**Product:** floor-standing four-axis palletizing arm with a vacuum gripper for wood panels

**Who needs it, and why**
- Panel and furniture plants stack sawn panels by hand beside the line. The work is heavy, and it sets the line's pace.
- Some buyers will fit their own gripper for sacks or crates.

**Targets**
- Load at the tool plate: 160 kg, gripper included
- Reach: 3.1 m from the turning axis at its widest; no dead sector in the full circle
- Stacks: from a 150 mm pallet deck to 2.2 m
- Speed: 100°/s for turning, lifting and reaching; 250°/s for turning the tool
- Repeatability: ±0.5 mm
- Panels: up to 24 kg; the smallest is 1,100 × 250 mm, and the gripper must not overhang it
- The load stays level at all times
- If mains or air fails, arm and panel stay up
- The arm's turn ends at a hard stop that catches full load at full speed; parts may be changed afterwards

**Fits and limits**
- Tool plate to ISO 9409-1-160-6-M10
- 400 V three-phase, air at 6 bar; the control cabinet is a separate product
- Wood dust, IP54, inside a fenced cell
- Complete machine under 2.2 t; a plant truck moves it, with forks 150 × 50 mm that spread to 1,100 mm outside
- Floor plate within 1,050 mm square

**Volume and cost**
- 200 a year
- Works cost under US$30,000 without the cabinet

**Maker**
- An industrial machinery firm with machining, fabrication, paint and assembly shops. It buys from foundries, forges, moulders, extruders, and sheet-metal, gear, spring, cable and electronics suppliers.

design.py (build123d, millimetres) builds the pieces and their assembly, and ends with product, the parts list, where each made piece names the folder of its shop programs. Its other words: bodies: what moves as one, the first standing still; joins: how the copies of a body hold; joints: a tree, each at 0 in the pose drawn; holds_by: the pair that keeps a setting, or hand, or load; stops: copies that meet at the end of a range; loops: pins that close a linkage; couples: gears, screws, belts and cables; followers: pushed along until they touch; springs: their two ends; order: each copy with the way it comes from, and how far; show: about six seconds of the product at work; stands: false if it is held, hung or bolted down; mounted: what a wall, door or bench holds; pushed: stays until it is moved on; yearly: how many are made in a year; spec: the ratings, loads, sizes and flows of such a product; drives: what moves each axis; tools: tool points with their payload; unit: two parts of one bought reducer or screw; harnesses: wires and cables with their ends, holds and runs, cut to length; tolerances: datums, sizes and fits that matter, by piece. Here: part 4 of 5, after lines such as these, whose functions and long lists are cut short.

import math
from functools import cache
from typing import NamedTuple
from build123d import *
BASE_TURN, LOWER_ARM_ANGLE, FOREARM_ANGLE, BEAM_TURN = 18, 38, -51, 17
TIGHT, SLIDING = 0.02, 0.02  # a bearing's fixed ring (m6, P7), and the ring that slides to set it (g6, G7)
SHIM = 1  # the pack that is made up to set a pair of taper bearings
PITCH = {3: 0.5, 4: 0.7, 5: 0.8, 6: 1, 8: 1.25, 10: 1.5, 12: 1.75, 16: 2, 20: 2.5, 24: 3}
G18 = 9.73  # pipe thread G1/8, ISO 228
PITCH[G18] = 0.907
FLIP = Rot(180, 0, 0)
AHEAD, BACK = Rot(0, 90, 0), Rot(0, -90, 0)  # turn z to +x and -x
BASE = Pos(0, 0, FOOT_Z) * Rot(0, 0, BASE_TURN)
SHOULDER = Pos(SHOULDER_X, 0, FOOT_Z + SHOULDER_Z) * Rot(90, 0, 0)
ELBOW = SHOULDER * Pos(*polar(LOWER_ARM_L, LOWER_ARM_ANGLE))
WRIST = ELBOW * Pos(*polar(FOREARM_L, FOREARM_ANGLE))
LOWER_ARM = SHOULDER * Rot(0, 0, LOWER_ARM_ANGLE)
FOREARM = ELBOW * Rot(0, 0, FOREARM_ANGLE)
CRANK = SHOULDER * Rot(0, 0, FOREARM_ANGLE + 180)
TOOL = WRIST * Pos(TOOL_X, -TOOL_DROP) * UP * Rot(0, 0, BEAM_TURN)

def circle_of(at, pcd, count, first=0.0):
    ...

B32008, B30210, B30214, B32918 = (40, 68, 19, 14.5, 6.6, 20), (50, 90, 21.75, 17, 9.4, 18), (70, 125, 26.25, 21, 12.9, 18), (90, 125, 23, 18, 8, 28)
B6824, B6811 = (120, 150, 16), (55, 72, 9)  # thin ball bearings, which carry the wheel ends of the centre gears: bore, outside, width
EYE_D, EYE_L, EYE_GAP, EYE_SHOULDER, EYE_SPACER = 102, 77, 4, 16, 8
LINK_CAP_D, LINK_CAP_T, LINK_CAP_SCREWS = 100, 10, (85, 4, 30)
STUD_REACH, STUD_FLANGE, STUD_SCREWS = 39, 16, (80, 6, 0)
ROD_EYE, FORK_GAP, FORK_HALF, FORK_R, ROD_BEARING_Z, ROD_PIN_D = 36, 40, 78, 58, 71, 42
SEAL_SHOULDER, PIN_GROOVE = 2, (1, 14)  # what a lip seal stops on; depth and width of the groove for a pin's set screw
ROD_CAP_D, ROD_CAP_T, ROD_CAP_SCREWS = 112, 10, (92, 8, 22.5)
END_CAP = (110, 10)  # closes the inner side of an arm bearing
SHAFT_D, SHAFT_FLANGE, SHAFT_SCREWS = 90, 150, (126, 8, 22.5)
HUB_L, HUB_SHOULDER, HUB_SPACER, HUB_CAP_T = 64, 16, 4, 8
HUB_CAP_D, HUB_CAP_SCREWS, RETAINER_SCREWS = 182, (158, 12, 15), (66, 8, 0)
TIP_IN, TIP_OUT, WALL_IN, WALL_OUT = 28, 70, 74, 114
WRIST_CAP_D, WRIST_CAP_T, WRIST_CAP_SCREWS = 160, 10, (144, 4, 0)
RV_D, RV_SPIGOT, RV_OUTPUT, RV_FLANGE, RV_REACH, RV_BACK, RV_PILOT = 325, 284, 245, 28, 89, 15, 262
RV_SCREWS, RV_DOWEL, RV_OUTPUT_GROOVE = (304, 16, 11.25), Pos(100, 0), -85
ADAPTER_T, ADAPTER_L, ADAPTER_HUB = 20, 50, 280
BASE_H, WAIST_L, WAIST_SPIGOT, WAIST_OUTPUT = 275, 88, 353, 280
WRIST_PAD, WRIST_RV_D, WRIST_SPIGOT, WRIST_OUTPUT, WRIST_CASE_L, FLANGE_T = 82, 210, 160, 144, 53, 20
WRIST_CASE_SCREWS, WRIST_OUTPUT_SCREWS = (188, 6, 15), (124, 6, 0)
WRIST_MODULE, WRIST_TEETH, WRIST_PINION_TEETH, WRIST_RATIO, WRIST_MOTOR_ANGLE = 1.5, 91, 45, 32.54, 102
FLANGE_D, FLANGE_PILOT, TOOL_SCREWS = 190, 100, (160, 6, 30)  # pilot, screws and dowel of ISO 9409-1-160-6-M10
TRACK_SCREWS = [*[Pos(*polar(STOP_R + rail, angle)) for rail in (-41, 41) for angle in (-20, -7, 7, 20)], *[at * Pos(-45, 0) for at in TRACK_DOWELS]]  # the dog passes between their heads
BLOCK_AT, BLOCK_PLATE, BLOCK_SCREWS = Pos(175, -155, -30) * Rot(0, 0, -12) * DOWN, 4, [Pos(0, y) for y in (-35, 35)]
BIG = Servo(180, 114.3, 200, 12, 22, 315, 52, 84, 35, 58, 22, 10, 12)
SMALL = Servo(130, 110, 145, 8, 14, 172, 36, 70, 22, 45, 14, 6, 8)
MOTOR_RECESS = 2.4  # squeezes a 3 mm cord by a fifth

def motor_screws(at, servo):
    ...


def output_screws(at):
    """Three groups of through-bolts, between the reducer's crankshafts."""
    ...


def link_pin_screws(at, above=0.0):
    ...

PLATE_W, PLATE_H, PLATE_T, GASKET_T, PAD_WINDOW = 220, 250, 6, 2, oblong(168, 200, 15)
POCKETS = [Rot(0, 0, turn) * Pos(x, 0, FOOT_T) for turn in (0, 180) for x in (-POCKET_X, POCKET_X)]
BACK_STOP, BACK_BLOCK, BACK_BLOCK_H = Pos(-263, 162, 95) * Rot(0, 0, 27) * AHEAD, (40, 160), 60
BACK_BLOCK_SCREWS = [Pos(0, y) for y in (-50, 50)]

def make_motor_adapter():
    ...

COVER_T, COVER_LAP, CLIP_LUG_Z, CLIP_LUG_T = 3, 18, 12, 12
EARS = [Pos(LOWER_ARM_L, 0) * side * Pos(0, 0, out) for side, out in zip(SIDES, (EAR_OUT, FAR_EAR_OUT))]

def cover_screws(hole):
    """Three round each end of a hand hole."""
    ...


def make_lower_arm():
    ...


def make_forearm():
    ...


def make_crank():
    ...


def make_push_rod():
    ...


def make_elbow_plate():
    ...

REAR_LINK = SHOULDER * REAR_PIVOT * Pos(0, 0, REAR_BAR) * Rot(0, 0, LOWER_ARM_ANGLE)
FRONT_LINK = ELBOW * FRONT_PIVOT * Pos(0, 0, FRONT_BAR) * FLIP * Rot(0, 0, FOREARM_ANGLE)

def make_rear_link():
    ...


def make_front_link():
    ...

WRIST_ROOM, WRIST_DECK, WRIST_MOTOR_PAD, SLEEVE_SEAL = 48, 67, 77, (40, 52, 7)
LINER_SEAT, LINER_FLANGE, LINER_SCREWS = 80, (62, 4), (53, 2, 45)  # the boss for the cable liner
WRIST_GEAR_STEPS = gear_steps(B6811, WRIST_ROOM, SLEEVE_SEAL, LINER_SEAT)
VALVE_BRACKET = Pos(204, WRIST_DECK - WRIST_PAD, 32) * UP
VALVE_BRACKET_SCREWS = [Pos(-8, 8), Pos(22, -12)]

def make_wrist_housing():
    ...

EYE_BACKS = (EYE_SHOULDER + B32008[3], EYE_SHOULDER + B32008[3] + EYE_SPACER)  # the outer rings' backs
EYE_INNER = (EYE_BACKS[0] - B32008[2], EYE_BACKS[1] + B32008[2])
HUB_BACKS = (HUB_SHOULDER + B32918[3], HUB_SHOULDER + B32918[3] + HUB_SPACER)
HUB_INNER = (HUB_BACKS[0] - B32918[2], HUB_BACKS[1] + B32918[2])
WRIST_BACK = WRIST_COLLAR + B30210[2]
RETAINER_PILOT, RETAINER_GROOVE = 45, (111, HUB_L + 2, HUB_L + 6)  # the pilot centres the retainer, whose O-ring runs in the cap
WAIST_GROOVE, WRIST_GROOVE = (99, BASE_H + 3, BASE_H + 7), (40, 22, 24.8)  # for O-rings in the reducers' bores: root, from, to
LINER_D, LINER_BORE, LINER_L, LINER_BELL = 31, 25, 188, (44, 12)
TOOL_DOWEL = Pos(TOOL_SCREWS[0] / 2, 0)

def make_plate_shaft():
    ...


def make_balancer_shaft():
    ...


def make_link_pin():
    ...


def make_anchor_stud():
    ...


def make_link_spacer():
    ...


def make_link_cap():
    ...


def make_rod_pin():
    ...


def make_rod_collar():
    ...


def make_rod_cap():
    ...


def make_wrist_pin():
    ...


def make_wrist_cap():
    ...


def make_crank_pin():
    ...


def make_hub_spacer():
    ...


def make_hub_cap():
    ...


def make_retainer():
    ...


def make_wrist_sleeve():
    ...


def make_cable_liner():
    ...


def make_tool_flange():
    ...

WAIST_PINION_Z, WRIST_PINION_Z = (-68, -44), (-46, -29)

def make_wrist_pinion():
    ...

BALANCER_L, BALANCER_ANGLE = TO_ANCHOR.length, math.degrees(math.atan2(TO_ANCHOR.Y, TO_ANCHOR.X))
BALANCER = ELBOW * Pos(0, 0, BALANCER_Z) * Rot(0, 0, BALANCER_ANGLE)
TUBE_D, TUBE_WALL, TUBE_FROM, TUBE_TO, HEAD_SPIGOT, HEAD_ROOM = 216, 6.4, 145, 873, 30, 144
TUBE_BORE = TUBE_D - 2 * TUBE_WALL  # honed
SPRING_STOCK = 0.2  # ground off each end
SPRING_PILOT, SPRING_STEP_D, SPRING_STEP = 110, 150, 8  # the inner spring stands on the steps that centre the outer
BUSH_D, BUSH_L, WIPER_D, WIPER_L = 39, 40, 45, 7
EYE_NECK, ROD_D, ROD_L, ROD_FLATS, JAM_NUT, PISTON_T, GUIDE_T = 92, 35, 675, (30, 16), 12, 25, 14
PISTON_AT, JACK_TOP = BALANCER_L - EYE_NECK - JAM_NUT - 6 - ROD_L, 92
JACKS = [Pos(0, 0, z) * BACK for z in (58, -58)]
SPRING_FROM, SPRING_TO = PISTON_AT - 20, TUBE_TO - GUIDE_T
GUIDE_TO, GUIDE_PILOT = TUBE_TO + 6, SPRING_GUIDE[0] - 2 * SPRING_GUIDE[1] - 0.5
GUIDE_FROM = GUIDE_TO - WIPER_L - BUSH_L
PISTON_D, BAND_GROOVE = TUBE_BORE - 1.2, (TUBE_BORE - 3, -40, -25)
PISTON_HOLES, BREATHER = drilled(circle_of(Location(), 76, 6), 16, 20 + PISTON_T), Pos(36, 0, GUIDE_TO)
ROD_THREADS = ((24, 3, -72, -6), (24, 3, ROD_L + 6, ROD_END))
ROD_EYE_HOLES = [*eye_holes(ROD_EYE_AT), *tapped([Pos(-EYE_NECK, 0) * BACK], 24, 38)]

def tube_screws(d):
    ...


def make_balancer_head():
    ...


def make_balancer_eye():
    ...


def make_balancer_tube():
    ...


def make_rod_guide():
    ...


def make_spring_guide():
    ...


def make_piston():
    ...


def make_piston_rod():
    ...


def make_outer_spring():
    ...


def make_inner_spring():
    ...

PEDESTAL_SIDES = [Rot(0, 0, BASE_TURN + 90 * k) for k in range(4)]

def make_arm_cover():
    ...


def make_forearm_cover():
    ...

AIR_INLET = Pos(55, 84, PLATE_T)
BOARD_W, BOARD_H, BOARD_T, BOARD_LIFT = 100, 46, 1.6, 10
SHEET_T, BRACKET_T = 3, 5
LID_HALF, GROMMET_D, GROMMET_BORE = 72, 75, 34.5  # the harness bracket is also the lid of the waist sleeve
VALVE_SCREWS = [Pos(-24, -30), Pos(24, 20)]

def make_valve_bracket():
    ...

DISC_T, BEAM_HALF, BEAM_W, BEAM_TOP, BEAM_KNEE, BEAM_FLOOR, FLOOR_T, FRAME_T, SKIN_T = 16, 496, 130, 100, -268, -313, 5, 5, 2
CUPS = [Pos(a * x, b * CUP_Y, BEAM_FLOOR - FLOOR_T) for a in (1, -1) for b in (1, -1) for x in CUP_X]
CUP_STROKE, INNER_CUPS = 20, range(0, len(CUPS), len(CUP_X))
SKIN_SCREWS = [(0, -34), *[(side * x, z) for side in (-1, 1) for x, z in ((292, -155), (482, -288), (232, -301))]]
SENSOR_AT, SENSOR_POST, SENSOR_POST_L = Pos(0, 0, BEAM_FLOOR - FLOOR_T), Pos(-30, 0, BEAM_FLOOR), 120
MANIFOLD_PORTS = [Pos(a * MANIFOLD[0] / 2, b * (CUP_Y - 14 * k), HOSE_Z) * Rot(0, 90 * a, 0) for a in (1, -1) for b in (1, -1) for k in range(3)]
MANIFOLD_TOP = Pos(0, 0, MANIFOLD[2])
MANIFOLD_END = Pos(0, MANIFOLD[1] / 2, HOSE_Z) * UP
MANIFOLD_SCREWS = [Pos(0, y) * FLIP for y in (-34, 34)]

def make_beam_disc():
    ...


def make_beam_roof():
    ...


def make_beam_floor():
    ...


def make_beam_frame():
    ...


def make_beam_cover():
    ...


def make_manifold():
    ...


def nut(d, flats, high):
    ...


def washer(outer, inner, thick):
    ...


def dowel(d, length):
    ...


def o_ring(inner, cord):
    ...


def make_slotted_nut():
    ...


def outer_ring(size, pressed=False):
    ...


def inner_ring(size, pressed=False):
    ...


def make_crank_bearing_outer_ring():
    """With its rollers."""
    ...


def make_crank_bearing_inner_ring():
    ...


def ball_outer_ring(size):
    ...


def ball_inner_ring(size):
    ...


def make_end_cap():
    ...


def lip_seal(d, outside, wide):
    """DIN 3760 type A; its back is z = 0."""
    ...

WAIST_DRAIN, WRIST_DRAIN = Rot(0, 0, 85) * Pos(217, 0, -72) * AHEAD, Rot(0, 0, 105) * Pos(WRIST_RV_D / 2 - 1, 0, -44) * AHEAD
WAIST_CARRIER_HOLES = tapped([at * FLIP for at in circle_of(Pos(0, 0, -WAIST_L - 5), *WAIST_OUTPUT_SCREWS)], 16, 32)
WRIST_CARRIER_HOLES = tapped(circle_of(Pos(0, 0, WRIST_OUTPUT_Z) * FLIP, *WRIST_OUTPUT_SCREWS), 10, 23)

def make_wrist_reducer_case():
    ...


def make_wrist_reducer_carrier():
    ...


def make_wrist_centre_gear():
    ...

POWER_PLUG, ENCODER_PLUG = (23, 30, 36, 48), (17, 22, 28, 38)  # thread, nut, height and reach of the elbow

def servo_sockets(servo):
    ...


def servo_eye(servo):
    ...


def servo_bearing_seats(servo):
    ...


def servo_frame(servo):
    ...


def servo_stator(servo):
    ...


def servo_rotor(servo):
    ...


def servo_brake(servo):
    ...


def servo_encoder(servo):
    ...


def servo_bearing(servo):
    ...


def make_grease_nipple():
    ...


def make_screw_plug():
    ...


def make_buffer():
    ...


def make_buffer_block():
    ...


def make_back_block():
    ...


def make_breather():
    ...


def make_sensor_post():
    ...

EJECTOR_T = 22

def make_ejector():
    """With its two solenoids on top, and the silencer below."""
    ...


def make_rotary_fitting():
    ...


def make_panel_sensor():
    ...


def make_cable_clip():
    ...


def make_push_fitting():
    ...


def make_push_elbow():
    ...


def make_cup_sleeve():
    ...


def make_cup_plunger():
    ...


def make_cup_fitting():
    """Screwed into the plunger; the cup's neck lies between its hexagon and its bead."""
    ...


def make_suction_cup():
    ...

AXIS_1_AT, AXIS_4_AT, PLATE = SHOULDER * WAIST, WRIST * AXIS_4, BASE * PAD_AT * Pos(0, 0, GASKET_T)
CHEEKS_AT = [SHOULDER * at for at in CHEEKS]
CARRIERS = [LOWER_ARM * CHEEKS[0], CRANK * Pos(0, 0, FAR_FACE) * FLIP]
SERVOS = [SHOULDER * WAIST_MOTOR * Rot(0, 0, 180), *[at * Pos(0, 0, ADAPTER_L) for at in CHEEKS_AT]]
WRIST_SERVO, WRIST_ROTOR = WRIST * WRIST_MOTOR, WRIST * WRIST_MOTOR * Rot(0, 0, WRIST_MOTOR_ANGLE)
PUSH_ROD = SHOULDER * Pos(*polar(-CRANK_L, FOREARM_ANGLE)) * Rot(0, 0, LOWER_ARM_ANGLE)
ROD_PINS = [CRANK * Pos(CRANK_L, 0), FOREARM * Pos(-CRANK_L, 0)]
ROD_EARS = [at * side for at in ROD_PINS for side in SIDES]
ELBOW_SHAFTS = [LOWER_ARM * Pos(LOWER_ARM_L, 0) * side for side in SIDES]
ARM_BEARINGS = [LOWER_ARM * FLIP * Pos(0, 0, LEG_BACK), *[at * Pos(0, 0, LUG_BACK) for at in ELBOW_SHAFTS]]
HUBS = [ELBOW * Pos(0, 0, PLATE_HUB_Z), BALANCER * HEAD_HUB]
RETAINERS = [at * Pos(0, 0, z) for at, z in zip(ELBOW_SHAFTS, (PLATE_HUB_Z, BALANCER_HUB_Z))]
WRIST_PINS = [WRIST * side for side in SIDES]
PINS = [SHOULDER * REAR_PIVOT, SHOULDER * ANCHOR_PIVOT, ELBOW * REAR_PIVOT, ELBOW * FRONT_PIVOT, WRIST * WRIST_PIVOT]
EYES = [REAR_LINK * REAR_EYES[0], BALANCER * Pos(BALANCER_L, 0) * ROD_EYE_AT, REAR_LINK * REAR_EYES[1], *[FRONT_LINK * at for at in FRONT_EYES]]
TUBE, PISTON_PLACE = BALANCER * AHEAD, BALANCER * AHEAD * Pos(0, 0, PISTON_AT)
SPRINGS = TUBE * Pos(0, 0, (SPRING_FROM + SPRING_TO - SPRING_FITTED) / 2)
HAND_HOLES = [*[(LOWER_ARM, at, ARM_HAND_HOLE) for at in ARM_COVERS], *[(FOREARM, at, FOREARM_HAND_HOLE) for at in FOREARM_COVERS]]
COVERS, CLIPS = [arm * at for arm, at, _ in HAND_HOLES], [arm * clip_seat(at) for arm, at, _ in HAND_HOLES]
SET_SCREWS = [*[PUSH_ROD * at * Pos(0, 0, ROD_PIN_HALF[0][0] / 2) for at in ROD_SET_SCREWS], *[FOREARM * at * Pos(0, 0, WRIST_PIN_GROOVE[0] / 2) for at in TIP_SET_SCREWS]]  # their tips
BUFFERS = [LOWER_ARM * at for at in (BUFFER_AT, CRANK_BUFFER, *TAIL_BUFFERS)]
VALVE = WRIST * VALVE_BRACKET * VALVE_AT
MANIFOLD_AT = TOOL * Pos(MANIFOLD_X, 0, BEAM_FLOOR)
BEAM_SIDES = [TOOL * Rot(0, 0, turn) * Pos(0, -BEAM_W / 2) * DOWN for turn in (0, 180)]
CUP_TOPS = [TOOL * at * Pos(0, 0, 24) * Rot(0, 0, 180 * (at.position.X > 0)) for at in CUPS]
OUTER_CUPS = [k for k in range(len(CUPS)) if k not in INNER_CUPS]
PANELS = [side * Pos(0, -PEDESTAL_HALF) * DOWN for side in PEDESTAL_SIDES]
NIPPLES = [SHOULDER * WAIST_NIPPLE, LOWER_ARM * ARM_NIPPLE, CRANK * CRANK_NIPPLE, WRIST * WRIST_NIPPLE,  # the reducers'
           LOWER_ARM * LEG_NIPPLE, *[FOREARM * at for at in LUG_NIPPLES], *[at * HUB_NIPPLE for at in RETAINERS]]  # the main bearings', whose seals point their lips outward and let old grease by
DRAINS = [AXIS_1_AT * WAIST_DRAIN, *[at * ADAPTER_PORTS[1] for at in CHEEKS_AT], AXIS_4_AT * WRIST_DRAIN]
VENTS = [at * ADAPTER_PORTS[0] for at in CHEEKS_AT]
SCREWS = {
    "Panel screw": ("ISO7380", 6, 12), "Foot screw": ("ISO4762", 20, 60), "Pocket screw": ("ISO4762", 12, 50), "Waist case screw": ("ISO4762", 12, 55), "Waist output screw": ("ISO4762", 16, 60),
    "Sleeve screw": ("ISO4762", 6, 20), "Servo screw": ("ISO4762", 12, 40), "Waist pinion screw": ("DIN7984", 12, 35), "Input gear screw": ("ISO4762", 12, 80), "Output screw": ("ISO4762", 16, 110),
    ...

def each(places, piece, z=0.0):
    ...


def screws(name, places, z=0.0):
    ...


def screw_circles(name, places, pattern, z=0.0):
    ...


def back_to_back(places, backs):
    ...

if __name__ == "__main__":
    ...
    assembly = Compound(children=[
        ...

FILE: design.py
        *screws("Output screw", [spot for at in CARRIERS for spot in output_screws(at)], RV_BACK - 19),  # Output screw
        *each(CHEEKS_AT, make_motor_adapter()),  # Motor adapter
        *screw_circles("Adapter screw", CHEEKS_AT, RV_SCREWS, ADAPTER_T),  # Adapter screw
        *each(NIPPLES, make_grease_nipple()),  # Grease nipple
        *each(DRAINS, make_screw_plug()),  # Drain plug
        *each(VENTS, make_screw_plug()),  # Vent plug

        LOWER_ARM * make_lower_arm(),  # Lower arm-1
        *each(BUFFERS, make_buffer()),  # Buffer
        LOWER_ARM * BLOCK_AT * make_buffer_block(),  # Buffer block-1
        SHOULDER * BACK_STOP * make_back_block(),  # Back block-1
        *screws("Block screw", [*[LOWER_ARM * BLOCK_AT * at for at in BLOCK_SCREWS], *[SHOULDER * BACK_STOP * at for at in BACK_BLOCK_SCREWS]], BLOCK_PLATE),  # Block screw
        CRANK * make_crank(),  # Crank-1
        CRANK * FLIP * make_crank_pin(),  # Crank pin-1
        FOREARM * make_forearm(),  # Forearm-1
        ARM_BEARINGS[0] * make_crank_bearing_outer_ring(),  # Crank bearing outer ring-1
        ARM_BEARINGS[0] * make_crank_bearing_inner_ring(),  # Crank bearing inner ring-1
        *each(ARM_BEARINGS[1:], outer_ring(B30214, True)),  # Arm bearing outer ring
        *each(ARM_BEARINGS[1:], inner_ring(B30214)),  # Arm bearing inner ring
        *each(ARM_BEARINGS, make_end_cap(), -END_CAP[1] - 0.5),  # End cap
        *each(ARM_BEARINGS, lip_seal(SHAFT_D, 125, 12), 28),  # Arm seal
        *each(ARM_BEARINGS[1:], washer(90, 70.1, SHIM), B30214[2]),  # Arm shim
        ELBOW_SHAFTS[0] * make_plate_shaft(),  # Plate shaft-1
        ELBOW_SHAFTS[1] * make_balancer_shaft(),  # Balancer shaft-1
        *screw_circles("Shaft screw", [LOWER_ARM * at for at in EARS], SHAFT_SCREWS, -10),  # Shaft screw
        *each(COVERS[:2], make_arm_cover()),  # Arm cover
        *each(COVERS[2:], make_forearm_cover()),  # Forearm cover
        *screws("Cover screw", [arm * at * spot for arm, at, hole in HAND_HOLES for spot in cover_screws(hole)], COVER_T),  # Cover screw
        *each(CLIPS, make_cable_clip()),  # Cable clip
        *screws("Clip screw", CLIPS, 2),  # Clip screw

        PUSH_ROD * make_push_rod(),  # Push rod-1
        *each(ROD_PINS, make_rod_pin()),  # Rod pin
        *screws("Set screw", SET_SCREWS, SCREWS["Set screw"][2]),  # Set screw
        *each(ROD_EARS, make_rod_collar()),  # Rod collar
        *each(ROD_EARS, washer(67.9, 55, SHIM), ROD_BEARING_Z),  # Rod shim
        *each(ROD_EARS, lip_seal(50, 68, 8), FORK_GAP + SEAL_SHOULDER),  # Rod seal
        *each([at * FLIP for at in ROD_EARS], outer_ring(B32008), -ROD_BEARING_Z),  # Rod bearing outer ring
        *each([at * FLIP for at in ROD_EARS], inner_ring(B32008, True), -ROD_BEARING_Z),  # Rod bearing inner ring
        *each(ROD_EARS, make_rod_cap(), FORK_HALF),  # Rod cap
        *screw_circles("Rod cap screw", ROD_EARS, ROD_CAP_SCREWS, FORK_HALF + ROD_CAP_T),  # Rod cap screw

        ELBOW * make_elbow_plate(),  # Elbow plate-1
        *each(back_to_back(HUBS, HUB_BACKS), outer_ring(B32918, True)),  # Hub bearing outer ring
        *each(back_to_back(HUBS, HUB_BACKS), inner_ring(B32918)),  # Hub bearing inner ring
        *each(HUBS, make_hub_spacer()),  # Hub spacer
        *each([at * FLIP for at in HUBS], lip_seal(100, 120, 10), -10),  # Hub seal
        *each(RETAINERS, washer(55, 45.1, SHIM), HUB_INNER[1] - SHIM),  # Hub shim
        *each(RETAINERS, make_retainer()),  # Retainer
        *each(RETAINERS, o_ring(RETAINER_GROOVE[0], 3), sum(RETAINER_GROOVE[1:]) / 2),  # Retainer O-ring
        *screw_circles("Retainer screw", RETAINERS, RETAINER_SCREWS, HUB_L + 10),  # Retainer screw
        *each(HUBS, make_hub_cap(), HUB_L),  # Hub cap
        *screw_circles("Hub cap screw", HUBS, HUB_CAP_SCREWS, HUB_L + HUB_CAP_T),  # Hub cap screw

        REAR_LINK * make_rear_link(),  # Rear link-1
        FRONT_LINK * make_front_link(),  # Front link-1
        *each(PINS[:2], make_anchor_stud()),  # Anchor stud
        *screw_circles("Stud screw", PINS[:2], STUD_SCREWS, STUD_FLANGE - STUD_REACH),  # Stud screw
        *each(PINS[2:], make_link_pin()),  # Link pin
        *screws("Link pin screw", [spot for at in PINS[2:] for spot in link_pin_screws(at, 5)]),  # Link pin screw
        *each(back_to_back(EYES, EYE_BACKS), outer_ring(B32008, True)),  # Link bearing outer ring
        *each(back_to_back(EYES, EYE_BACKS), inner_ring(B32008)),  # Link bearing inner ring
        *each(EYES, make_link_spacer()),  # Link spacer
        *each(EYES, lip_seal(45, 65, 8), 1),  # Link seal
        *each(PINS, washer(45, 35.1, 2.5), EYE_INNER[1]),  # Support washer
        *each(PINS, make_slotted_nut(), EYE_INNER[1] + 2.5),  # Slotted nut
        *each(EYES, make_link_cap(), EYE_L),  # Link cap
        *screw_circles("Link cap screw", EYES, LINK_CAP_SCREWS, EYE_L + LINK_CAP_T - 6),  # Link cap screw

        BALANCER * make_balancer_head(),  # Balancer head-1
        TUBE * make_balancer_tube(),  # Balancer tube-1
        *screws("Tube screw", [TUBE * at for at in tube_screws(TUBE_D)]),  # Tube screw
        TUBE * make_rod_guide(),  # Rod guide-1

        TUBE * BREATHER * make_breather(),  # Breather-1
        TUBE * Pos(0, 0, SPRING_TO - SPRING_STEP) * FLIP * make_spring_guide(),  # Spring guide-1
        TUBE * Pos(0, 0, GUIDE_FROM) * washer(BUSH_D + 2 * TIGHT, ROD_D + 0.08, BUSH_L),  # Rod bush-1
        TUBE * Pos(0, 0, GUIDE_TO - WIPER_L) * lip_seal(ROD_D, WIPER_D, WIPER_L - 1),  # Rod wiper-1
        *screws("Jack screw", [BALANCER * Pos(JACK_TOP, 0) * at for at in JACKS]),  # Jack screw
        SPRINGS * Pos(0, 0, -SPRING_STOCK) * make_outer_spring(),  # Outer spring-1
        SPRINGS * Pos(0, 0, SPRING_STEP - SPRING_STOCK) * make_inner_spring(),  # Inner spring-1
        PISTON_PLACE * make_piston(),  # Piston-1
        PISTON_PLACE * Pos(0, 0, BAND_GROOVE[1] + 0.1) * washer(TUBE_BORE - 0.08, BAND_GROOVE[0], 14.8),  # Guide band-1
        PISTON_PLACE * make_piston_rod(),  # Piston rod-1
        PISTON_PLACE * Pos(0, 0, -20 - PISTON_T) * FLIP * nut(24, 36, 21.5),  # Piston nut-1
        PISTON_PLACE * Pos(0, 0, ROD_L + 6) * nut(24, 36, JAM_NUT),  # Jam nut-1
        BALANCER * Pos(BALANCER_L, 0) * make_balancer_eye(),  # Balancer eye-1

        WRIST * make_wrist_housing(),  # Wrist housing-1
        *each(WRIST_PINS, make_wrist_pin()),  # Wrist pin
        *each(WRIST_PINS, washer(89.9, 70.1, SHIM), WRIST_BACK),  # Wrist shim
        *each(WRIST_PINS, lip_seal(70, 90, 10), WALL_IN + SEAL_SHOULDER),  # Wrist seal
        *each([at * FLIP for at in WRIST_PINS], outer_ring(B30210), -WRIST_BACK),  # Wrist bearing outer ring
        *each([at * FLIP for at in WRIST_PINS], inner_ring(B30210, True), -WRIST_BACK),  # Wrist bearing inner ring
        *each(WRIST_PINS, make_wrist_cap(), WALL_OUT),  # Wrist cap
        *screw_circles("Wrist cap screw", WRIST_PINS, WRIST_CAP_SCREWS, WALL_OUT + WRIST_CAP_T - 6),  # Wrist cap screw
        AXIS_4_AT * make_wrist_reducer_case(),  # Wrist reducer case-1
        AXIS_4_AT * Rot(0, 0, BEAM_TURN) * make_wrist_reducer_carrier(),  # Wrist reducer carrier-1
        AXIS_4_AT * Rot(0, 0, WRIST_MOTOR_ANGLE) * make_wrist_centre_gear(),  # Wrist centre gear-1
        AXIS_4_AT * Pos(0, 0, WRIST_ROOM) * ball_outer_ring(B6811),  # Wrist gear bearing outer ring-1
        AXIS_4_AT * Pos(0, 0, WRIST_ROOM) * ball_inner_ring(B6811),  # Wrist gear bearing inner ring-1
        AXIS_4_AT * Pos(0, 0, 5) * o_ring(WRIST_SPIGOT - 5, 3),  # Wrist O-ring-1
        *screws("Wrist case screw", [at * FLIP for at in circle_of(AXIS_4_AT, *WRIST_CASE_SCREWS)], WRIST_CASE_L),  # Wrist case screw
        AXIS_4_AT * Pos(0, 0, WRIST_GEAR_STEPS[2][1]) * FLIP * lip_seal(*SLEEVE_SEAL),  # Sleeve seal-1
        AXIS_4_AT * Pos(0, 0, LINER_SEAT) * make_cable_liner(),  # Cable liner-1
        *screw_circles("Liner screw", [AXIS_4_AT], LINER_SCREWS, LINER_SEAT + LINER_FLANGE[1]),  # Liner screw
        WRIST_SERVO * servo_frame(SMALL),  # Wrist servo frame-1
        WRIST_SERVO * servo_stator(SMALL),  # Wrist servo stator-1
        WRIST_ROTOR * servo_rotor(SMALL),  # Wrist servo rotor-1
        WRIST_SERVO * servo_brake(SMALL),  # Wrist servo brake-1
        WRIST_SERVO * servo_encoder(SMALL),  # Wrist servo encoder-1
        *each([WRIST_SERVO * seat for seat in servo_bearing_seats(SMALL)], servo_bearing(SMALL)),  # Wrist servo bearing
        WRIST_SERVO * Pos(0, 0, -MOTOR_RECESS / 2) * o_ring(SMALL.spigot, 3),  # Wrist motor O-ring-1
        *screws("Wrist servo screw", motor_screws(WRIST_SERVO, SMALL), SMALL.flange),  # Wrist servo screw
        WRIST_ROTOR * make_wrist_pinion(),  # Wrist pinion-1
        WRIST_ROTOR * Pos(0, 0, WRIST_PINION_Z[0] - 3) * washer(28, 9, 3),  # Wrist pinion washer-1
        *screws("Wrist pinion screw", [WRIST_ROTOR * FLIP], 3 - WRIST_PINION_Z[0]),  # Wrist pinion screw
        WRIST * VALVE_BRACKET * make_valve_bracket(),  # Valve bracket-1
        *screws("Bracket screw", [WRIST * VALVE_BRACKET * at for at in VALVE_BRACKET_SCREWS], BRACKET_T),  # Bracket screw
        VALVE * make_ejector(),  # Ejector-1
        *screws("Valve screw", [VALVE * at * FLIP for at in VALVE_SCREWS], EJECTOR_T),  # Valve screw
        TOOL * make_tool_flange(),  # Tool flange-1
        TOOL * make_wrist_sleeve(),  # Wrist sleeve-1
        TOOL * Pos(0, 0, sum(WRIST_GROOVE[1:]) / 2) * o_ring(WRIST_GROOVE[0], 2),  # Wrist sleeve O-ring-1
        *screw_circles("Flange screw", [TOOL * FLIP], WRIST_OUTPUT_SCREWS, -11),  # Flange screw
        TOOL * TOOL_DOWEL * Pos(0, 0, -10) * dowel(10, 24),  # Dowel-1

        TOOL * make_beam_disc(),  # Beam disc-1
        *screw_circles("Tool screw", [TOOL * FLIP], TOOL_SCREWS, DISC_T),  # Tool screw
        TOOL * make_beam_roof(),  # Beam roof-1
        TOOL * Pos(0, 0, BEAM_FLOOR - FLOOR_T) * make_beam_floor(),  # Beam floor-1
        *each(BEAM_SIDES, make_beam_frame(), -FRAME_T),  # Beam frame
        *each(BEAM_SIDES, make_beam_cover()),  # Beam cover
        *screws("Beam screw", [at * Pos(x, z) for at in BEAM_SIDES for x, z in SKIN_SCREWS], SKIN_T),  # Beam screw
        MANIFOLD_AT * make_manifold(),  # Manifold-1
        *screws("Manifold screw", [MANIFOLD_AT * at for at in MANIFOLD_SCREWS], FLOOR_T),  # Manifold screw
        MANIFOLD_AT * MANIFOLD_END * make_screw_plug(),  # Manifold plug-1
        MANIFOLD_AT * MANIFOLD_TOP * make_rotary_fitting(),  # Rotary fitting-1
        TOOL * SENSOR_AT * make_panel_sensor(),  # Panel sensor-1
        TOOL * SENSOR_POST * make_sensor_post(),  # Sensor post-1
        *screws("Post screw", [TOOL * SENSOR_POST * FLIP], FLOOR_T),  # Post screw
        *each([*[MANIFOLD_AT * at for at in MANIFOLD_PORTS], *[CUP_TOPS[k] for k in INNER_CUPS]], make_push_fitting()),  # Push fitting
        *each([TOOL * at for at in CUPS], make_cup_sleeve()),  # Cup sleeve
        *each([TOOL * at for at in CUPS], make_cup_plunger()),  # Cup plunger
        *each([TOOL * at for at in CUPS], make_cup_fitting()),  # Cup fitting
        *each([TOOL * at for at in CUPS], make_suction_cup()),  # Suction cup
        *each([*[TOOL * at * Pos(0, 0, FLOOR_T) for at in (*CUPS, SENSOR_AT)], PLATE * AIR_INLET * Pos(0, 0, -PLATE_T) * FLIP], nut(16, 19, 5)),  # Lock nut
        *each([CUP_TOPS[k] for k in OUTER_CUPS], make_push_elbow()),  # Push elbow
    ])


# ---------------------------------------------------------------- pieces
def point(at, x=0.0, y=0.0, z=0.0):
    return [round(v, 3) for v in (at * Pos(x, y, z)).position]


def way(at, x=0.0, y=0.0, z=1.0):
    return [round(v, 6) for v in ((at * Pos(x, y, z)).position - at.position).normalized()]


def thread(male, d, z0, z1, at=Location(), pitch=None):
    return {"male": male, "d": d, "pitch": pitch or PITCH[d], "from": point(at, z=z0), "to": point(at, z=z1)}


def threads_of(holes):
    return [thread(False, hole.d, 0, -hole.depth, hole.at) for hole in holes]


def made(material, finish, *names):
    return {name: {"folder": name.lower().replace(" ", "_"), "material": material, "finish": finish} for name in names}


def bought(name, material, finish, grams, *threads):
    return {"bought": name, "material": material, "finish": finish, "grams": grams, **({"threads": list(threads)} if threads else {})}


def bearing_pieces(name, number, size, grams):
    unit = f"taper roller bearing {number}/P5, {size[0]} x {size[1]} x {size[2]}"
    return {f"{name} bearing {part} ring": bought(unit, "bearing steel 100Cr6", "ground steel", g) for part, g in zip(("outer", "inner"), grams)}


def servo_pieces(name, unit, servo, grams):
    sockets = [thread(True, plug[0], 0, -12, at, 1) for at, plug in zip(servo_sockets(servo), (POWER_PLUG, ENCODER_PLUG))]
    parts = (("frame", "aluminium", "#1d2024 paint", [*sockets, thread(False, 8, 0, -servo.square / 11, servo_eye(servo))]), ("stator", "steel", "copper", []),
             ("rotor", "steel", "steel", [thread(False, servo.end_screw, -servo.shaft_l, 28 - servo.shaft_l)]), ("brake", "steel", "zinc steel", []),
             ("encoder", "FR4", "#1f6b3a plastic", []), ("bearing", "bearing steel 100Cr6", "ground steel", []))
    return {f"{name} {part}": bought(unit, material, finish, g, *threads) for (part, material, finish, threads), g in zip(parts, grams)}


ORANGE, GREY, BLACK, LIGHT, DARK = "#f0a24e paint", "#4f585e paint", "#141518 paint", "#d5d8de paint", "#2b3035 paint"
IRON, DUCTILE, MILD, C45, ALLOY, ALUMINIUM = "cast iron", "ductile iron", "mild steel S235", "steel C45", "alloy steel 42CrMo4", "aluminium 6061-T6"
GEAR_STEEL, STRUCTURAL = "case-hardening steel 16MnCr5", "structural steel S355"
WAIST_RV = "hollow cycloidal reducer, RV-320C class, 35.61:1, 3136 N m, with main bearings, output seal, drain port and centre gear"
SHOULDER_RV = "cycloidal reducer, RV-500N class, 159:1, 4900 N m, with main bearings, output seal and input gear"
WRIST_RV = "hollow cycloidal reducer, RV-50C class, 32.54:1, 490 N m, with main bearings, output seal, drain port and centre gear"
HEAVY_DUTY = "heavy-duty connector set, size 16B, EMC hood with locking lever; modular inserts, 830 V 40 A for the motors and 250 V 10 A for brakes and signals"
STEM = "sprung level compensator M16x1, G1/8, 20 mm stroke"
CUP = "bellows suction cup 75 mm, 1.5 folds, 125 N, on a G1/8 fitting with mesh filter and self-closing flow valve"
PIECES = {
    **made(MILD, BLACK, "Pedestal sole", "Pedestal post", "Pedestal rail", "Gusset", "Pedestal top", "Pedestal panel", "Beam cover"),
    **made(MILD, DARK, "Pocket arm", "Fork pocket", "Balancer tube", "Rod guide", "Spring guide"),
    **made(MILD, GREY, "Connector plate"),
    **made(MILD, LIGHT, "Beam disc", "Beam roof", "Beam floor", "Beam frame"),
    **made(MILD, "zinc steel", "Harness bracket", "Valve bracket", "Index strip"),
    **made(IRON, GREY, "Base"),
    **made(DUCTILE, GREY, "Rear link", "Front link"),
    **made(DUCTILE, ORANGE, "Turret"),
    **made(IRON, DARK, "Motor adapter"),
    **made(DUCTILE, ORANGE, "Lower arm", "Forearm", "Crank", "Push rod", "Elbow plate", "Wrist housing", "Balancer head", "Balancer eye"),
    **made(ALLOY, "blackened steel", "Plate shaft", "Balancer shaft", "Crank pin", "Rod pin", "Wrist pin", "Rod collar", "Stop pin"),
    **made(ALLOY, "chrome", "Piston rod"),
    **made(ALLOY, ORANGE, "Link pin", "Anchor stud"),
    **made(C45, GREY, "Link cap", "Rod cap", "Wrist cap", "Hub cap", "Retainer"),
    **made(C45, "blackened steel", "Link spacer", "Hub spacer", "Waist sleeve", "Wrist sleeve", "Tool flange", "Piston", "Stop dog"),
    **made(STRUCTURAL, "blackened steel", "Stop track"),
    **made(MILD, "blackened steel", "Crush tube"),
    **made("PA12", "black plastic", "Cable liner"),
    **made(GEAR_STEEL, "steel", "Waist pinion", "Wrist pinion"),
    **made(MILD, ORANGE, "Arm cover", "Forearm cover"),
    **made(ALUMINIUM, "aluminium", "Manifold"),
    **made("spring steel", "blackened steel", "Outer spring", "Inner spring"),
    **made("rubber NBR", "black rubber", "Plate gasket", "Lid gasket"),
    **made("FR4", "green", "Battery board"),
    **{name: {"bought": f"{standard} M{d}x{length}"} for name, (standard, d, length) in SCREWS.items()},
    "Waist pinion screw": bought("low head cap screw DIN 7984 M12x35", "steel", "blackened steel", 40, thread(True, 12, 0, -35)),
    **servo_pieces("Servo", "AC servo motor 180 frame, 400 V 5.5 kW, 35 N m (102 peak), 1500 rpm (3000 top), with 24 V 72 N m brake, absolute encoder and oil lip", BIG, (8000, 12000, 7000, 4000, 150, 250)),
    **servo_pieces("Wrist servo", "AC servo motor 130 frame, 400 V 2 kW, 9.5 N m (29 peak), 2000 rpm (3200 top), with 24 V 19 N m brake, absolute encoder and oil lip", SMALL, (2600, 3200, 1900, 1300, 120, 100)),
    "Waist reducer case": bought(WAIST_RV, "steel", DARK, 46000, thread(False, G18, 0, -8, WAIST_DRAIN)),
    "Waist reducer carrier": bought(WAIST_RV, "steel", "blackened steel", 30000, *threads_of(WAIST_CARRIER_HOLES)),
    "Waist centre gear": bought(WAIST_RV, "steel", "steel", 12000),
    "Shoulder reducer case": bought(SHOULDER_RV, "steel", "blackened steel", 16000),
    "Shoulder reducer carrier": bought(SHOULDER_RV, "steel", "steel", 38000),
    "Input gear": bought(SHOULDER_RV, "steel", "ground steel", 700),
    "Wrist reducer case": bought(WRIST_RV, "steel", DARK, 7000, thread(False, G18, 0, -8, WRIST_DRAIN)),
    "Wrist reducer carrier": bought(WRIST_RV, "steel", "blackened steel", 7600, *threads_of(WRIST_CARRIER_HOLES)),
    "Wrist centre gear": bought(WRIST_RV, "steel", "steel", 1900),
    **bearing_pieces("Arm", 30214, B30214, (815, 435)),
    **{f"Crank bearing {part} ring": bought("cylindrical roller bearing NU 214, 70 x 125 x 24", "bearing steel 100Cr6", "ground steel", grams) for part, grams in (("outer", 870), ("inner", 280))},  # floats between the two reducers
    **{f"{name} gear bearing {part} ring": bought(f"thin deep groove ball bearing {number}, {size[0]} x {size[1]} x {size[2]}", "bearing steel 100Cr6", "ground steel", g)
       for name, number, size, grams in (("Waist", 6824, B6824, (350, 200)), ("Wrist", 6811, B6811, (53, 30))) for part, g in zip(("outer", "inner"), grams)},
    **bearing_pieces("Hub", 32918, B32918, (490, 340)),
    **bearing_pieces("Wrist", 30210, B30210, (178, 362)),
    **bearing_pieces("Rod", 32008, B32008, (89, 181)),
    **bearing_pieces("Link", 32008, B32008, (168, 102)),
    **{f"{name} seal": bought(f"rotary shaft seal {size}, type A, nbr", "rubber NBR", "black rubber", grams) for name, size, grams in (
        ("Waist", "100 x 120 x 10", 70), ("Arm", "90 x 125 x 12", 110), ("Hub", "100 x 120 x 10", 70), ("Rod", "50 x 68 x 8", 28), ("Link", "45 x 65 x 8", 28), ("Wrist", "70 x 90 x 10", 50), ("Sleeve", "40 x 52 x 7", 13))},
    **{f"{name} O-ring": {"bought": f"ORING {d - 5}x3"} for name, d in (("Waist", WAIST_SPIGOT), ("Shoulder", RV_PILOT), ("Output", RV_OUTPUT), ("Wrist", WRIST_SPIGOT))},
    **{f"{name} O-ring": {"bought": f"ORING {d}x{cord}"} for name, d, cord in (
        ("Motor", math.ceil(BIG.spigot), 3), ("Wrist motor", SMALL.spigot, 3), ("Waist sleeve", WAIST_GROOVE[0], 3), ("Wrist sleeve", WRIST_GROOVE[0], 2), ("Retainer", RETAINER_GROOVE[0], 3))},
    **{f"{name} shim": bought(f"pack of shim washers DIN 988 {size}", "steel", "steel", grams) for name, size, grams in (
        ("Arm", "70 x 90", 20), ("Rod", "55 x 68", 10), ("Hub", "45 x 55", 6), ("Wrist", "70 x 90", 20))},
    "Waist pinion washer": bought("large washer ISO 7094 M12", "steel", "zinc steel", 43),
    "Wrist pinion washer": bought("large washer ISO 7094 M8", "steel", "zinc steel", 13),
    "Earth lock washer": bought("serrated lock washer DIN 6798 A M6", "steel", "zinc steel", 0.4),
    "Dowel": {"bought": "ISO2338 10x24"},
    "Output dowel": {"bought": "ISO2338 12x30"},
    "Foot dowel": {"bought": "ISO2338 16x40"},
    "Track dowel": bought("hardened dowel pin ISO 8734 20 x 50", "bearing steel 100Cr6", "ground steel", 122),
    "Jam nut": {"bought": "ISO4035 M24"},
    "End cap": bought("sealing end cap 110 x 10, nbr on a steel shell", "rubber NBR", "black rubber", 95),
    "Rod wiper": bought("metal-cased rod wiper seal 35 x 45 x 6, nbr", "rubber NBR", "black rubber", 12),
    "Guide band": {**bought("PTFE piston guide strip 15 x 1.5, cut to length from the roll", "PTFE", "#6b5638 plastic", 33), "flexible": True},
    "Stop sleeve": bought("polyurethane buffer sleeve 50 x 39 x 30", "TPU", "#c9b23a plastic", 27),
    "Grommet": bought(f"split multi-cable sealing grommet for a {GROMMET_D} hole, IP54", "rubber NBR", "black rubber", 95),
    "Cable clip": bought("rubber-lined P-clip DIN 3016, 19 x 15, M6", "zinc steel", "zinc steel", 16),
    "Support washer": bought("support washer DIN 988 S 35 x 45", "steel", "steel", 12),
    "Slotted nut": bought("slotted lock nut KMK7 with locking insert, M35x1.5", "steel", "steel", 75, thread(False, 35, 0, 9, pitch=1.5)),
    "Piston nut": bought("all-metal lock nut ISO 7042 M24", "steel", "zinc steel", 115, thread(False, 24, 0, 21.5)),
    "Rod bush": bought("wrapped PTFE-lined bush 35 x 39 x 40", "phosphor bronze", "bronze", 68),
    "Lock nut": bought("hex lock nut M16x1", "brass", "nickel", 5, thread(False, 16, 0, 5, pitch=1)),
    "Eye bolt": bought("eye bolt DIN 580 M8", "steel", "zinc steel", 55, thread(True, 8, 0, -13)),
    "Grease nipple": bought("cone grease nipple G1/8, short thread", "zinc steel", "zinc steel", 6, thread(True, G18, 0, -5.5)),
    **{name: bought("screw plug G1/8 with seal", "zinc steel", "zinc steel", 6, thread(True, G18, 0, -6)) for name in ("Drain plug", "Vent plug", "Manifold plug")},
    "Breather": bought("sintered bronze breather filter G1/8", "sintered bronze", "bronze", 9, thread(True, G18, 0, -6)),
    "Buffer": bought("polyurethane buffer 50 x 42, M10 stud", "TPU", "#c9b23a plastic", 130, thread(True, 10, 0, -14)),
    "Buffer block": bought("polyurethane block buffer 115 x 60 x 42, bonded to a 4 mm steel plate, for two M8", "TPU", "#d8923f plastic", 500),
    "Back block": bought("polyurethane block buffer 160 x 40 x 60, bonded to a 4 mm steel plate, for two M8", "TPU", "#d8923f plastic", 590),
    "Sensor post": bought("hexagon standoff M6 x 120, female-female", "zinc steel", "zinc steel", 75, thread(False, 6, 0, 14)),
    "Tie post": bought("hexagon standoff M8 x 120, male-female", "zinc steel", "zinc steel", 135, thread(True, 8, 0, -12)),
    "Board standoff": bought("hexagon standoff M3 x 10, male-female", "brass", "nickel", 2, thread(True, 3, 0, -6), thread(False, 3, BOARD_LIFT, BOARD_LIFT - 6.9)),
    "Power plug": bought("angled servo power plug M23, 6 pins, 630 V 28 A", "zinc", "#3c4330 paint", 160, thread(False, 23, 0, -8, pitch=1)),
    "Encoder plug": bought("angled encoder plug M17, 8 pins, 60 V 3 A", "zinc", "#3c4330 paint", 80, thread(False, 17, 0, -8, pitch=1)),
    "Base socket": bought(HEAVY_DUTY, "aluminium", LIGHT, 210),
    "Cable hood": bought(HEAVY_DUTY, "aluminium", LIGHT, 290),
    "Air inlet": bought("push-in bulkhead union M16x1, 12 to 8 mm tube, 10 bar", "brass", "nickel", 60, thread(True, 16, 0, -18, pitch=1)),
    "Ejector": bought("compact vacuum ejector, 2 mm nozzle, with 24 V supply valve (open at rest), blow-off valve, non-return valve, filter, silencer and vacuum switch, M12 socket", "aluminium", "aluminium", 380),
    "Rotary fitting": bought("rotary push-in fitting G1/8 on ball bearings, for 8 mm vacuum tube", "brass", "nickel", 35, thread(True, G18, 0, -6)),
    "Panel sensor": bought("diffuse photoelectric sensor, 20 mm barrel, M16x1, 24 V PNP, M8 socket", "stainless steel 304", "stainless steel", 85, thread(True, 16, 0, 14, pitch=1)),
    "Push fitting": bought("miniature push-in fitting M5 for 6 mm vacuum tube", "brass", "nickel", 6, thread(True, 5, 0, -4)),
    "Push elbow": bought("push-in pneumatic swivel elbow M5, 6 mm tube, 10 bar", "brass", "nickel", 7, thread(True, 5, 0, -4)),
    "Cup sleeve": bought(STEM, "brass", "nickel", 95, thread(True, 16, 0, 16, pitch=1)),
    "Cup plunger": bought(STEM, "stainless steel 304", "chrome", 90, thread(False, 5, 24, 18), thread(False, G18, -86, -79)),
    "Cup fitting": bought(CUP, "aluminium", "aluminium", 8, thread(True, G18, -86, -80)),
    "Suction cup": bought(CUP, "rubber NBR", "#2f8fd8 rubber", 31),
}
PIECES["Piston rod"]["threads"] = [thread(True, d, z0, z1) for d, _, z0, z1 in ROD_THREADS]
PIECES["Balancer eye"]["threads"] = threads_of(ROD_EYE_HOLES)

# ---------------------------------------------------------------- order of assembly; each step also gives its copies their body and their joins
BODIES, JOINS = {"base": []}, []


def some(name, count=1, k=0):
    """The k-th set of count copies."""
    return [f"{name}-{k * count + i + 1}" for i in range(count)]


def one(name, k=0):
    return f"{name}-{k + 1}"


def put(body, copies, at=None, travel=80, moving=None, **joins):
    """Copies of a body that come in along the z of at; moving: a unit's copies on other bodies."""
    copies = [copies] if isinstance(copies, str) else copies
    for owner, names in {body: copies, **(moving or {})}.items():
        if owner:
            BODIES.setdefault(owner, []).extend(names)
    for kind, others in joins.items():
        JOINS.extend([copy, other, kind] for copy in copies for other in ([others] if isinstance(others, str) else others))
    return {"put": [*copies, *[name for names in (moving or {}).values() for name in names]], **({"from": way(at), "travel": travel} if at is not None else {})}


def led(step, at, *moves):
    """The step with its way out given as moves in the frame at."""
    return {**step, "path": [point(Pos(-at.position) * at, *move) for move in moves]}


def group(name, steps, at, travel):
    return [{"group": name, "steps": steps}, put(None, "@" + name, at, travel)]


def put_bearing(name, k, at, housing, shaft, travel=80):
    """housing and shaft: the body, and the copy that grips the ring, unless it slides."""
    inner = one(f"{name} bearing inner ring", k)
    JOINS.extend([inner, copy, "press"] for copy in shaft[1:])
    return put(housing[0], one(f"{name} bearing outer ring", k), at, travel, {shaft[0]: [inner]}, press=housing[1:])


def bearing_pair(name, k, at, housing, shaft_body):
    """Fills an eye or hub on the bench: two bearings about a spacer, and the lip seal. The cones slide onto their pin."""
    return [put_bearing(name, 2 * k, at, housing, [shaft_body]), put(housing[0], one(f"{name} spacer", k), at), put_bearing(name, 2 * k + 1, at, housing, [shaft_body]),
            put(housing[0], one(f"{name} seal", k), at * FLIP, 20, press=housing[1])]


def centre_gear(name, body, housing):
    """Its bearing is pressed on while it stands on the bench; then it goes into its reducer."""
    gear = one(f"{name} centre gear")
    return group(body, [put(body, gear), put_bearing(f"{name} gear", 0, ABOVE, [housing], (body, gear))], ABOVE, 80)


def close_eye(k, eye_body, pin_body):
    at = EYES[k]
    return [put(pin_body, one("Support washer", k), at, 30), put(pin_body, one("Slotted nut", k), at, 30), put(eye_body, one("Link cap", k), at, 30), put(eye_body, some("Link cap screw", 4, k), at, 30)]


def close_hub(k, body):
    at = HUBS[k]
    retainer = [put("lower arm", one("Retainer", k)), put("lower arm", one("Retainer O-ring", k), at, 20), put("lower arm", one("Grease nipple", 7 + k), at, 20)]
    return [put("lower arm", one("Hub shim", k), at), *group(f"retainer {k + 1}", retainer, at, 80), put("lower arm", some("Retainer screw", 8, k), at),
            put(body, one("Hub cap", k), at), put(body, some("Hub cap screw", 12, k), at)]


def link_pin(k, body):
    return [put(body, one("Link pin", k), PINS[k + 2] * FLIP, 140), put(body, some("Link pin screw", 8, k), PINS[k + 2] * FLIP, 30)]


def put_servo(name, k, body, rotor, at=None, travel=150):
    fixed = [*[one(f"{name} {part}", k) for part in ("frame", "stator", "brake", "encoder")], *some(f"{name} bearing", 2, k)]
    return put(body, fixed, at, travel, {rotor: [one(f"{name} rotor", k)]})


def grease_ports(k, body):
    return [put(body, one(name, k), ports[k], 20) for name, ports in (("Grease nipple", NIPPLES), ("Drain plug", DRAINS))]


def close_hand_hole(k, body, cover):
    at = COVERS[k]
    return [put(body, one("Cable clip", k), at, 170), put(body, one("Clip screw", k), at, 170), put(body, one(cover, k % 2), at, 20), put(body, some("Cover screw", 6, k), at, 20)]


def main_bearing(k, body, casting, outer, moving=None):
    """One of the three in the arms, between its end cap and its lip seal."""
    at = ARM_BEARINGS[k]
    return [put(body, one("End cap", k), at, press=casting), put(body, outer, at, moving=moving, press=casting), put(body, one("Arm seal", k), at, press=casting),
            put(body, one("Grease nipple", 4 + k), NIPPLES[4 + k], 20)]


def rod_ear(k, body, fork):
    at, pin = ROD_EARS[k], one("Rod pin", k // 2)
    return [put("push rod", one("Rod collar", k), at, 45), put(body, one("Rod seal", k), at, 45, press=fork),
            put_bearing("Rod", k, at, [body], ("push rod", pin), 35), put(body, one("Rod shim", k), at, 20),
            put(body, one("Rod cap", k), at, 20), put(body, some("Rod cap screw", 8, k), at, 25)]


def shoulder_drive(k, output, rotor):
    at = CHEEKS_AT[k]
    return [
        *group(f"{output} reducer", [put("turret", one("Shoulder reducer case", k), moving={output: [one("Shoulder reducer carrier", k)]}), put(output, one("Output O-ring", k), at * FLIP, 20),
                                     put(output, one("Output dowel", k), at * FLIP, 30, press=one("Shoulder reducer carrier", k))], at, 120),
        put(output, some("Output screw", 18, k), at, 140),
        put("turret", one("Shoulder O-ring", k), at, 20), put("turret", one("Motor adapter", k), at), put("turret", some("Adapter screw", 16, k), at),
        put("turret", [one("Drain plug", k + 1), one("Vent plug", k)], at, 20),
        *group(f"{rotor} servo", [put_servo("Servo", k + 1, "turret", rotor), put(rotor, one("Input gear", k), at * FLIP), put(rotor, one("Input gear screw", k), at * FLIP, 90),
                                  put("turret", one("Motor O-ring", k + 1), at * FLIP, 140), put("turret", one("Eye bolt", k), SERVOS[k + 1] * servo_eye(BIG), 20)], at, 140),
        put("turret", some("Servo screw", 4, k + 1), at, 50),
    ]


ABOVE, BELOW = Location(), FLIP
PEDESTAL_STEPS = [
    put("base", "Pedestal sole-1"), put("base", some("Pedestal post", 4), ABOVE, weld="Pedestal sole-1"),  # MAG fillet welds
    *[put("base", some("Pedestal rail", 2, k), PANELS[k], 120, weld=[one("Pedestal post", k), one("Pedestal post", (k - 1) % 4)]) for k in range(4)],
    *[put("base", one("Gusset", k), PEDESTAL_SIDES[k // 2] * AHEAD, 160, weld=["Pedestal sole-1", one("Pedestal post", (k + 1) // 2 % 4)]) for k in range(8)],
    put("base", "Pedestal top-1", ABOVE, weld=some("Pedestal post", 4)), put("base", some("Foot dowel", 2), ABOVE, press="Pedestal top-1"),
    *[step for k, at in enumerate(PANELS) for step in (put("base", one("Pedestal panel", k), at), put("base", some("Panel screw", 10, k), at))],
]

WAIST_STEPS = [
    *group("waist", [
        put("turret", "Turret-1"), put("turret", "Waist seal-1", BELOW, press="Turret-1"), put("turret", "Stop dog-1", BELOW), put("turret", some("Dog screw", 6), BELOW),
        *[put("turret", copies, SHOULDER * BACK_STOP) for copies in ("Back block-1", some("Block screw", 2, 1))],
        *group("waist reducer", [put("turret", "Waist reducer case-1", moving={"base": ["Waist reducer carrier-1"]}), put("turret", "Waist O-ring-1", ABOVE),
                                 *centre_gear("Waist", "waist gear", "turret")], BELOW, 80),
        put("turret", some("Waist case screw", 12), BELOW, 110),
        *group("base", [put("base", "Base-1"), put("base", some("Track dowel", 2), ABOVE, press="Base-1"), put("stop pin", "Stop pin-1", ABOVE), put("base", "Stop track-1", ABOVE),
                        *[put("base", copies, ABOVE) for copies in (some("Track screw", len(TRACK_SCREWS)), some("Crush tube", 2), some("Crush tube screw", 2))],
                        put("stop pin", "Stop sleeve-1", ABOVE, press="Stop pin-1"), put("base", "Index strip-1", ABOVE), put("base", some("Index screw", 2), ABOVE)], BELOW, 120),
        put("base", some("Waist output screw", 9), BELOW, 320),
        *group("waist sleeve", [put("base", "Waist sleeve-1"), put("base", "Waist sleeve O-ring-1", ABOVE, 170)], BELOW, 450),
        *[put("base", copies, BELOW, 260) for copies in (some("Sleeve screw", 4), "Tie post-1", "Earth lock washer-2", "Earth screw-2")],
    ], ABOVE, 100),
    *[led(put("base", some("Foot screw", 2, k)), side, (0, 0, 65), (300, 0, 0)) for k, side in enumerate(PEDESTAL_SIDES)],
    *[step for k in range(4) for step in group(f"pocket {k + 1}", [put("base", one("Pocket arm", k)), put("base", one("Fork pocket", k), ABOVE, weld=one("Pocket arm", k))], ABOVE, 60)],
    *[led(put("base", some("Pocket screw", 4, k)), BASE * at, (0, 0, 160), (0, -400, 0)) for k, at in enumerate(POCKETS)],
    put("turret", "Lid gasket-1", ABOVE), put("turret", "Harness bracket-1", ABOVE), put("turret", some("Lid screw", 4), ABOVE), *grease_ports(0, "turret"), put("turret", "Motor O-ring-1", ABOVE),
    *group("waist servo", [put_servo("Servo", 0, "turret", "waist rotor"), *[put("waist rotor", one(name), BELOW) for name in ("Waist pinion", "Waist pinion washer", "Waist pinion screw")]], ABOVE, 600),
    put("turret", some("Servo screw", 4), ABOVE, 50),
    *[step for k in range(2) for step in (put("turret", one("Anchor stud", k), PINS[k]), put("turret", some("Stud screw", 6, k), PINS[k]))],
]
ARM_STEPS = [
    *group("lower arm", [
        put("lower arm", "Lower arm-1"), *main_bearing(0, "lower arm", "Lower arm-1", "Crank bearing outer ring-1"), put("lower arm", "Grease nipple-2", NIPPLES[1], 20),
        *[put("lower arm", one("Buffer", k), at) for k, at in enumerate(BUFFERS)], *[put("lower arm", copies, LOWER_ARM * BLOCK_AT) for copies in ("Buffer block-1", some("Block screw", 2))],
        *group("crank", [put("crank", "Crank-1"), put("crank", "Crank pin-1", CRANK * FLIP, 130, press="Crank-1"), put("crank", "Grease nipple-3", NIPPLES[2], 20),
                         put("crank", "Crank bearing inner ring-1", CRANK, press="Crank pin-1")], ARM_BEARINGS[0], 250),  # an NU bearing comes apart: its inner ring slides into the rollers
    ], ABOVE, 600),
    *shoulder_drive(0, "lower arm", "shoulder rotor"), *shoulder_drive(1, "crank", "elbow rotor"),
    *group("forearm", [put("forearm", "Forearm-1"), *[step for k in range(2) for step in main_bearing(
        k + 1, "forearm", "Forearm-1", one("Arm bearing outer ring", k), {"lower arm": [one("Arm bearing inner ring", k)]})]], LOWER_ARM * AHEAD, 260),
    *[step for k, shaft in enumerate(("Plate shaft-1", "Balancer shaft-1")) for step in (
        *group(f"elbow shaft {k + 1}", [put("lower arm", shaft), put("lower arm", one("Arm shim", k), ELBOW_SHAFTS[k] * FLIP)], ELBOW_SHAFTS[k], 160),
        put("lower arm", some("Shaft screw", 8, k), ELBOW_SHAFTS[k]))],
    put("push rod", "Push rod-1", CRANK * AHEAD, 150), put("push rod", some("Rod pin", 2), CRANK, 160), *[put("push rod", one("Set screw", k), SET_SCREWS[k], 40) for k in range(2)],
    *[step for k in range(4) for step in rod_ear(k, *(("crank", "Crank-1"), ("forearm", "Forearm-1"))[k // 2])],
]
WRIST_STEPS = [
    *group("wrist", [
        put("wrist", "Wrist housing-1"), put("wrist", "Sleeve seal-1", BELOW, press="Wrist housing-1"), *link_pin(2, "wrist"),
        *group("wrist reducer", [put("wrist", "Wrist reducer case-1", moving={"tool": ["Wrist reducer carrier-1"]}), put("wrist", "Wrist O-ring-1", ABOVE),
                                 *centre_gear("Wrist", "flange gear", "wrist")], BELOW, 80),
        put("wrist", some("Wrist case screw", 6), BELOW), *grease_ports(3, "wrist"),
        *group("flange", [put("tool", "Tool flange-1"), put("tool", "Wrist sleeve-1", ABOVE, press="Tool flange-1"), put("tool", "Wrist sleeve O-ring-1", ABOVE, 140),
                          put("tool", "Dowel-1", BELOW, press="Tool flange-1")], BELOW, 170),
        put("tool", some("Flange screw", 6), BELOW),
        {"group": "valve", "steps": [put("wrist", "Valve bracket-1"), put("wrist", "Ejector-1", VALVE * FLIP), put("wrist", some("Valve screw", 2), VALVE * FLIP)]},
        led(put(None, "@valve"), WRIST, (0, 15, 0), (0, 0, -12), (-480, 0, 0)),
        put("wrist", some("Bracket screw", 2), ABOVE, 30), led(put("wrist", "Cable liner-1"), WRIST, (0, LINER_L + 4, 0), (-400, 0, 0)), put("wrist", some("Liner screw", 2), ABOVE, 30),
        put("wrist", "Wrist motor O-ring-1", ABOVE),
        *group("wrist servo", [put_servo("Wrist servo", 0, "wrist", "flange rotor"), *[put("flange rotor", one(name), BELOW) for name in ("Wrist pinion", "Wrist pinion washer", "Wrist pinion screw")]], ABOVE, 400),
        put("wrist", some("Wrist servo screw", 4), ABOVE, 40),
    ], WRIST * AHEAD, 250),
    *[step for k, at in enumerate(WRIST_PINS) for step in (
        put("forearm", one("Wrist pin", k), at, 100), put("forearm", one("Set screw", k + 2), SET_SCREWS[k + 2], 60), put("wrist", one("Wrist seal", k), at, press="Wrist housing-1"),
        put_bearing("Wrist", k, at, ["wrist"], ("forearm", one("Wrist pin", k))), put("wrist", one("Wrist shim", k), at), put("wrist", one("Wrist cap", k), at), put("wrist", some("Wrist cap screw", 4, k), at))],
]
LINK_STEPS = [
    *group("elbow plate", [  # goes on with the front link
        put("elbow plate", "Elbow plate-1"), *bearing_pair("Hub", 0, HUBS[0], ("elbow plate", "Elbow plate-1"), "lower arm"), *link_pin(0, "elbow plate"), *link_pin(1, "elbow plate"),
        *group("front link", [put("front link", "Front link-1"), *bearing_pair("Link", 3, EYES[3], ("front link", "Front link-1"), "elbow plate"),
                              *bearing_pair("Link", 4, EYES[4], ("front link", "Front link-1"), "wrist")], EYES[3], 90),
        *close_eye(3, "front link", "elbow plate"),
    ], HUBS[0], 100),
    *close_hub(0, "elbow plate"), *close_eye(4, "front link", "wrist"),
    *group("rear link", [put("rear link", "Rear link-1"), *bearing_pair("Link", 0, EYES[0], ("rear link", "Rear link-1"), "turret"),
                         *bearing_pair("Link", 2, EYES[2], ("rear link", "Rear link-1"), "elbow plate")], REAR_LINK, 90),
    *close_eye(0, "rear link", "turret"), *close_eye(2, "rear link", "elbow plate"),
]
BALANCER_STEPS = [
    *group("balancer", [
        put("balancer", "Rod guide-1"), put("balancer", "Spring guide-1", TUBE * FLIP, weld="Rod guide-1"), put("balancer", "Balancer tube-1", TUBE * FLIP, 330, weld="Rod guide-1"),
        *[put("balancer", copy, TUBE, 60, press="Rod guide-1") for copy in ("Rod bush-1", "Rod wiper-1")], put("balancer", "Breather-1", TUBE, 20),
        put(None, ["Outer spring-1", "Inner spring-1"], TUBE * FLIP, 720),
        *group("piston", [put("balancer rod", "Piston rod-1"), put("balancer rod", "Piston-1", TUBE * FLIP), put("balancer rod", "Piston nut-1", TUBE * FLIP),
                          {**put("balancer rod", "Guide band-1"), "in_place": "wound"}], TUBE * FLIP, 940),
        put("balancer", "Balancer head-1", TUBE * FLIP), *[put("balancer", one("Tube screw", k), TUBE * at, 30) for k, at in enumerate(tube_screws(TUBE_D))],
        put("balancer", some("Jack screw", 2), TUBE * FLIP), put("balancer rod", "Jam nut-1", TUBE), put("balancer rod", "Balancer eye-1", TUBE),
        *bearing_pair("Hub", 1, HUBS[1], ("balancer", "Balancer head-1"), "lower arm"),
        *bearing_pair("Link", 1, EYES[1], ("balancer rod", "Balancer eye-1"), "turret"),
    ], HUBS[1], 90),
    *close_hub(1, "balancer"), *close_eye(1, "balancer rod", "turret"),
]
CUP_BODIES = [f"cup {k + 1}" for k in range(len(CUPS))]
CUP_UNIONS = {**{k: one("Push fitting", len(MANIFOLD_PORTS) + i) for i, k in enumerate(INNER_CUPS)}, **{k: one("Push elbow", i) for i, k in enumerate(OUTER_CUPS)}}
BEAM_STEPS = [
    *group("suction beam", [
        put("tool", "Beam roof-1"), put("tool", "Beam disc-1", ABOVE, weld="Beam roof-1"),  # MAG fillet welds
        *[put("tool", one("Beam frame", k), at, weld="Beam roof-1") for k, at in enumerate(BEAM_SIDES)], put("tool", "Beam floor-1", BELOW, weld=["Beam roof-1", *some("Beam frame", 2)]),
        *[put("tool", one("Cup sleeve", k), BELOW, 40, {body: [one("Cup plunger", k)]}) for k, body in enumerate(CUP_BODIES)],
        *[led(put(body, copy), TOOL, (0, 0, lift), (math.copysign(70, -at.position.X), 0, 0), (0, 0, 16), (0, 4 * at.position.Y, 0))
          for k, at in enumerate(CUPS) for body, copy, lift in (("tool", one("Lock nut", k), 20), (CUP_BODIES[k], CUP_UNIONS[k], 5))],
        *[put(body, [one("Cup fitting", k), one("Suction cup", k)], BELOW, 20) for k, body in enumerate(CUP_BODIES)],
        put("tool", "Panel sensor-1", BELOW, 40), led(put("tool", "Lock nut-13"), TOOL, (0, 0, 40), (70, 0, 0), (0, 170, 0)),
        {"group": "manifold", "steps": [put("tool", "Manifold-1"), put("tool", "Manifold plug-1", MANIFOLD_AT * MANIFOLD_END), put("tool", "Rotary fitting-1", ABOVE),
                                        put("tool", some("Push fitting", 6), TOOL * AHEAD), put("tool", some("Push fitting", 6, 1), TOOL * BACK)]},
        led(put(None, "@manifold"), TOOL, (58, 0, 32), (0, -200, 0)),
        put("tool", some("Manifold screw", 2), BELOW),
    ], BELOW, 60),
    put("tool", some("Tool screw", 6), BELOW, 360), led(put("tool", "Sensor post-1"), TOOL, (0, 0, 55), (0, 170, 0)), put("tool", "Post screw-1", BELOW),
]
